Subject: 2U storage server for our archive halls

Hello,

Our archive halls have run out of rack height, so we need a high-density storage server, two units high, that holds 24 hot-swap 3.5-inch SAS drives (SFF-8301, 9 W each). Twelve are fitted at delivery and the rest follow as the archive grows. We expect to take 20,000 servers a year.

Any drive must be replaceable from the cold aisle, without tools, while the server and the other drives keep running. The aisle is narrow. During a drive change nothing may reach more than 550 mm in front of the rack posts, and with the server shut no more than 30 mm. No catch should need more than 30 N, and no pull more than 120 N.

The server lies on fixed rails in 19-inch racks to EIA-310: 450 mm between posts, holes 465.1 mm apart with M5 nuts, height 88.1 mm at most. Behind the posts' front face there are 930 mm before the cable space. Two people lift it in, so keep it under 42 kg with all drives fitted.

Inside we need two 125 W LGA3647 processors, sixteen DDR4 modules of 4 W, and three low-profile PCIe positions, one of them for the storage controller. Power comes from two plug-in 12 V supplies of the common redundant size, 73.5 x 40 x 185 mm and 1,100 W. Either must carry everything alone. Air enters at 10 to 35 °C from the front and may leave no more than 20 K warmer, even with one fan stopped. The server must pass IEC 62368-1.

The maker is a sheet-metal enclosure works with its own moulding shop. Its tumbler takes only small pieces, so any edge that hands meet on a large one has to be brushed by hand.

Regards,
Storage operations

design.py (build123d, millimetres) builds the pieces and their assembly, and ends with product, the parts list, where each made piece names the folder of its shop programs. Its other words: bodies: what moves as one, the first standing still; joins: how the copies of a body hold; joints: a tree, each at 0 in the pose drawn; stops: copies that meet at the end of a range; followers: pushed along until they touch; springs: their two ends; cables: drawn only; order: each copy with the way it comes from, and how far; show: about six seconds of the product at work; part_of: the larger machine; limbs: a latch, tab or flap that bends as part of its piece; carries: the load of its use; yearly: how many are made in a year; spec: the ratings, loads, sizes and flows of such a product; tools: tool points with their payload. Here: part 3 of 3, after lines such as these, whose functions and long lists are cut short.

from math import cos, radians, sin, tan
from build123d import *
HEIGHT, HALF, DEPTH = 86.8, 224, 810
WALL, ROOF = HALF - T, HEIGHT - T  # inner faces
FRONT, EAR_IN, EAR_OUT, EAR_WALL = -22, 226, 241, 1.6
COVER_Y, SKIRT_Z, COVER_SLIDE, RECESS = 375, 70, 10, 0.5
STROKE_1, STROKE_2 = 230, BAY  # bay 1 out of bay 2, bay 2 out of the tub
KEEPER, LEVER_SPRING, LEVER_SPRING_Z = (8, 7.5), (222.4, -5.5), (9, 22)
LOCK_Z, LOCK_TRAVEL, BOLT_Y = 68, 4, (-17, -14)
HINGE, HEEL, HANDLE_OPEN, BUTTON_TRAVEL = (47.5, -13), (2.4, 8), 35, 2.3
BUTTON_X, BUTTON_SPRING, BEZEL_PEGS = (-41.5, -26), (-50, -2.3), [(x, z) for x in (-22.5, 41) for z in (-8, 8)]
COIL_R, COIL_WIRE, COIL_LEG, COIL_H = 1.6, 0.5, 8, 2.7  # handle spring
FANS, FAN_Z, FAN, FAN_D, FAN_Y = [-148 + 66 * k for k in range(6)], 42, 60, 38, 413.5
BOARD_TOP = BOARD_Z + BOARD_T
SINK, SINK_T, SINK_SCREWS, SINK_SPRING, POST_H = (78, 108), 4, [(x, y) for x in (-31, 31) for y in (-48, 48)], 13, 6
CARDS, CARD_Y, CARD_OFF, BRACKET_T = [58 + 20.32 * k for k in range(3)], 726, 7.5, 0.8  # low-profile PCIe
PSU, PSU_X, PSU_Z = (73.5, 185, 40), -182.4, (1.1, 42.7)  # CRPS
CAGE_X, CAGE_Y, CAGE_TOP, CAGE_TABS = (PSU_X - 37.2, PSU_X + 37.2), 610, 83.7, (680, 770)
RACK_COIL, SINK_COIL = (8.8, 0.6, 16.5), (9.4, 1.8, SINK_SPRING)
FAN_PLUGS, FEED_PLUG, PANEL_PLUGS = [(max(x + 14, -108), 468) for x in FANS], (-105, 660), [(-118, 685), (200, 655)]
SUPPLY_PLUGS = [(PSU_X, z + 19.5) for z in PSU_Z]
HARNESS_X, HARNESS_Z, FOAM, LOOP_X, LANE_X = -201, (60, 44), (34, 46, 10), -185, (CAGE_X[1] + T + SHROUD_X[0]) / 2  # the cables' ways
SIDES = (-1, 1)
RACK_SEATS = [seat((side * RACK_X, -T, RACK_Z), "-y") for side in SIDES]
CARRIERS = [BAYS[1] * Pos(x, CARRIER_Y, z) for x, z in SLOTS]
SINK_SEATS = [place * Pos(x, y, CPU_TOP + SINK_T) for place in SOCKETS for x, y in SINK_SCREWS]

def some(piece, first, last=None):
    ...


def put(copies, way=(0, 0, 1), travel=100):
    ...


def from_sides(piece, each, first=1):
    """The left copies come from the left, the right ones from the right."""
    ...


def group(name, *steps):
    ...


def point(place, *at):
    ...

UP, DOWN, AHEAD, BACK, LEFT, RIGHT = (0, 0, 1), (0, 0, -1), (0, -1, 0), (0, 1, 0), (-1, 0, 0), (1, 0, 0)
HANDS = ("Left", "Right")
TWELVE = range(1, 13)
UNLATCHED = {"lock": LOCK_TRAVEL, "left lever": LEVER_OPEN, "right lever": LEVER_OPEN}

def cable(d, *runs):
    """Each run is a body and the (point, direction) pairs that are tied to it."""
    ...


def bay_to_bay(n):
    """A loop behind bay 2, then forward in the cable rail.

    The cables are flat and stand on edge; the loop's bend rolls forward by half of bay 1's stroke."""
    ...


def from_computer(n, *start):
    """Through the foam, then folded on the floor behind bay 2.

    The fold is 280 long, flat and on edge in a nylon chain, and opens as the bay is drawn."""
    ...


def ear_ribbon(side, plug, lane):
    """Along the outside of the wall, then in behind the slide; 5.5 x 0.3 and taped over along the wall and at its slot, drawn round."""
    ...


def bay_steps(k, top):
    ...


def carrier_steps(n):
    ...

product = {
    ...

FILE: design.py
    "springs": [
        *[{"copy": f"Lever spring-{n}", "from": [f"{hand.lower()} lever", (side * LEVER_SPRING[0], LEVER_SPRING[1], LEVER_SPRING_Z[0])], "to": ["bay 1", (side * LEVER_SPRING[0], LEVER_SPRING[1], LEVER_SPRING_Z[1])]}
          for n, hand, side in zip((1, 2), HANDS, SIDES)],
        *[{"copy": f"Button spring-{n}", "from": [f"carrier {n}", point(place, *BUTTON_SPRING, 0)], "to": [f"button {n}", point(place, BUTTON_X[0], BUTTON_SPRING[1], 0)]} for n, place in enumerate(CARRIERS, 1)],
        *[{"copy": f"Handle spring-{n}", "from": [f"carrier {n}", point(place, HINGE[0] - COIL_LEG, HINGE[1] + COIL_R, 1.1)], "to": [f"handle {n}", point(place, HINGE[0] - COIL_LEG, HINGE[1] - COIL_R, -1.1)]} for n, place in enumerate(CARRIERS, 1)],
        *[{"copy": f"Heat sink spring-{n}", "from": ["frame", point(place, 0, 0, 0)], "to": ["frame", point(place, 0, 0, SINK_SPRING)]} for n, place in enumerate(SINK_SEATS, 1)],
        *[{"copy": f"Rack screw spring-{n}", "from": ["frame", place.position], "to": [f"rack screw {n}", point(place, 0, 0, RACK_COIL[2])]} for n, place in enumerate(RACK_SEATS, 1)],
    ],

    "cables": [
        cable(9, ("frame", ((PSU_X, CAGE_Y - 10, SUPPLY_PLUGS[0][1]), AHEAD), ((LANE_X - 20, 576, 22), RIGHT), ((LANE_X, 600, 22), BACK), ((LANE_X, 628, 26), BACK), ((*FEED_PLUG, BOARD_TOP + 8), DOWN))),
        from_computer(0, ((PSU_X, CAGE_Y - 10, SUPPLY_PLUGS[1][1]), AHEAD)),
        from_computer(1, ((CARDS[0], 643, 58), LEFT), ((LANE_X + 20, 643, 58), LEFT), ((LANE_X, 620, 45), AHEAD), ((LANE_X, 560, 44), AHEAD)),
        bay_to_bay(0), bay_to_bay(1),
        *[cable(2.5, ("frame", ((x + 22, FAN_Y + FAN_D - 1, FAN_Z), BACK), ((*plug, BOARD_TOP + 6), DOWN))) for x, plug in zip(FANS, FAN_PLUGS)],
        *map(ear_ribbon, SIDES, PANEL_PLUGS, (LANE_X, WALL - 2.5)),
    ],
    "order": [
        {"put": ["Tub-1"]}, put(some("Standoff", 1, 12), DOWN, 20), *from_sides("Keeper", 1), *from_sides("Cover pin", 3), put(some("Rack screw ferrule", 1, 2), AHEAD, 30),
        put(some("Outer slide member", 1, 2)), *from_sides("Slide rivet", 6),
        group("power board", "Power board-1", put(some("Supply connector", 1, 2), BACK, 20)),
        group("cage", "Supply cage-1", put("Supply shelf-1", RIGHT, 90), put("@power board", AHEAD, 30), put(some("Power board screw", 1, 4), AHEAD, 20)),
        put("@cage"), put("Fan wall-1"), put("Harness foam-1"), put("Rear panel-1", BACK, 30),
        put(some("Chassis rivet", 1, 10), DOWN, 20), put(some("Chassis rivet", 11, 12), RIGHT, 20), put(some("Chassis rivet", 13, 14), LEFT, 20),

        group("system board", "System board-1", put(["Chipset-1", *some("Processor socket", 1, 2), *some("Memory socket", 1, 16), *some("Card socket", 1, 3), *some("Network jack", 1, 3), *some("USB socket", 2, 3)]), put("Chip heat sink-3")),
        put("@system board"), put(some("Board screw", 1, 12)), put(some("Processor", 1, 2)),
        *[step for n in (1, 2) for step in (group(f"heat sink {n}", f"Heat sink base-{n}", put(f"Heat sink fins-{n}")), put(f"@heat sink {n}"))],
        put(some("Heat sink spring", 1, 8)), put(some("Heat sink screw", 1, 8)), put(some("Memory module", 1, 16)),
        put(["Storage controller-1", *some("Slot cover", 1, 2)]), put(some("Bracket screw", 1, 3)),

        *[step for n in range(1, 7) for step in (group(f"fan {n}", f"Fan holder-{n}", put([f"Fan-{n}", f"Fan rotor-{n}"], BACK, 50)), put(f"@fan {n}"))],
        put("Air shroud-1"),
        group("front bay", "Front pan-1", *from_sides("Inner slide member", 1), *from_sides("Inner rivet", 4), put("Cable rail-1", LEFT, 30), *bay_steps(0, "Front top-1")),
        group("drawer", "Rear pan-1", *bay_steps(1, "Rear top-1"), *from_sides("Middle slide member", 1), *map(carrier_steps, TWELVE),
              put([f"@carrier {n}" for n in TWELVE], AHEAD, 380),
              put("@front bay", AHEAD, 460), *from_sides("Stop pin", 1)),
        put("@drawer", AHEAD, 460), *from_sides("Stop screw", 1),
        group("left latch", "Left housing-1", put("Left lever-1", LEFT, 30), put("Lever pin-1", LEFT, 30), put("Lever spring-1", LEFT, 30), put("Lock slider-1", RIGHT, 30)),
        group("right latch", "Right housing-1", put("Right lever-1", RIGHT, 30), put("Lever pin-2", RIGHT, 30), put("Lever spring-2", RIGHT, 30)),
        *[{"put": [latch], "path": [[0, 0, 4.5], [0, -50, 0]]} for latch in ("@left latch", "@right latch")],
        put(some("Housing screw", 1, 2), RIGHT, 20), put(some("Housing screw", 3, 4), LEFT, 20),
        group("left ear", "Left ear-1", put("Light bar-1", BACK, 30), put("Status board-1", BACK, 30)),
        group("controls", "Control board-1", put(["USB socket-1", "Service socket-1"], RIGHT, 20), put(["Power switch-1", "Power switch stem-1"], RIGHT, 20), put("Power button-1", AHEAD, 20)),
        group("right ear", "Right ear-1", put("@controls", BACK, 30)),
        put("@left ear", AHEAD, 40), put("@right ear", AHEAD, 40), put(some("Ear screw", 1, 4), BACK, 20), put("Badge-1"), put("Badge screw-1"),
        put(some("Rack screw spring", 1, 2), AHEAD, 30), put(some("Rack screw", 1, 2), AHEAD, 30),
        put(some("Drive blank", 1, 12), AHEAD, 80), put([*some("Power supply", 1, 2), *some("Supply handle", 1, 2), *some("Supply latch", 1, 2)], BACK, 230),
        group("cover", "Cover-1", put("Cover latch-1", DOWN, 30), put(some("Latch rivet", 1, 2), UP, 20), put("Grip pad-1")), {"put": ["@cover"], "path": [[0, COVER_SLIDE, 0], [0, 0, 40]]},
    ],
    "carries": [{"on": ["Front pan-1"], "newtons": 90}],  # twelve more drives
    "show": [
        {"light": True, "move": {"lock": LOCK_TRAVEL}, "seconds": 0.5}, {"move": UNLATCHED, "seconds": 0.7}, {"move": {"bay 1": STROKE_1}, "seconds": 1.2}, {"move": {"bay 2": STROKE_2}, "seconds": 1.2},
        {"move": {"button 10": BUTTON_TRAVEL}, "seconds": 0.3}, {"move": {"handle 10": HANDLE_OPEN}, "seconds": 0.5},
        {"move": {"carrier 10": 130, **{f"fan {n}": 1440 for n in range(1, 7)}}, "seconds": 1.8},
    ],
    "spec": {
        "size": [2 * EAR_OUT, None, HEIGHT], "watts": 600, "grams": 28000,
        "mates": [["Tub-1", "rack 19 2U"], ["Drive-1", "drive 3.5"], ["Power supply-1", "CRPS"], ["Supply cage-1", "CRPS bay"], ["Memory module-1", "DIMM"], ["Fan-1", "fan 60"], ["Network jack-1", "RJ45 jack"], ["Slot cover-1", "PCIe bracket"]],
        "swap": {"pull": AHEAD, "grip": "Carrier handle-10", "release": "button 10", "tools": False},
        "air": {"in": AHEAD, "watts": 550, "rise": 15, "inlet": 35},
    },
}
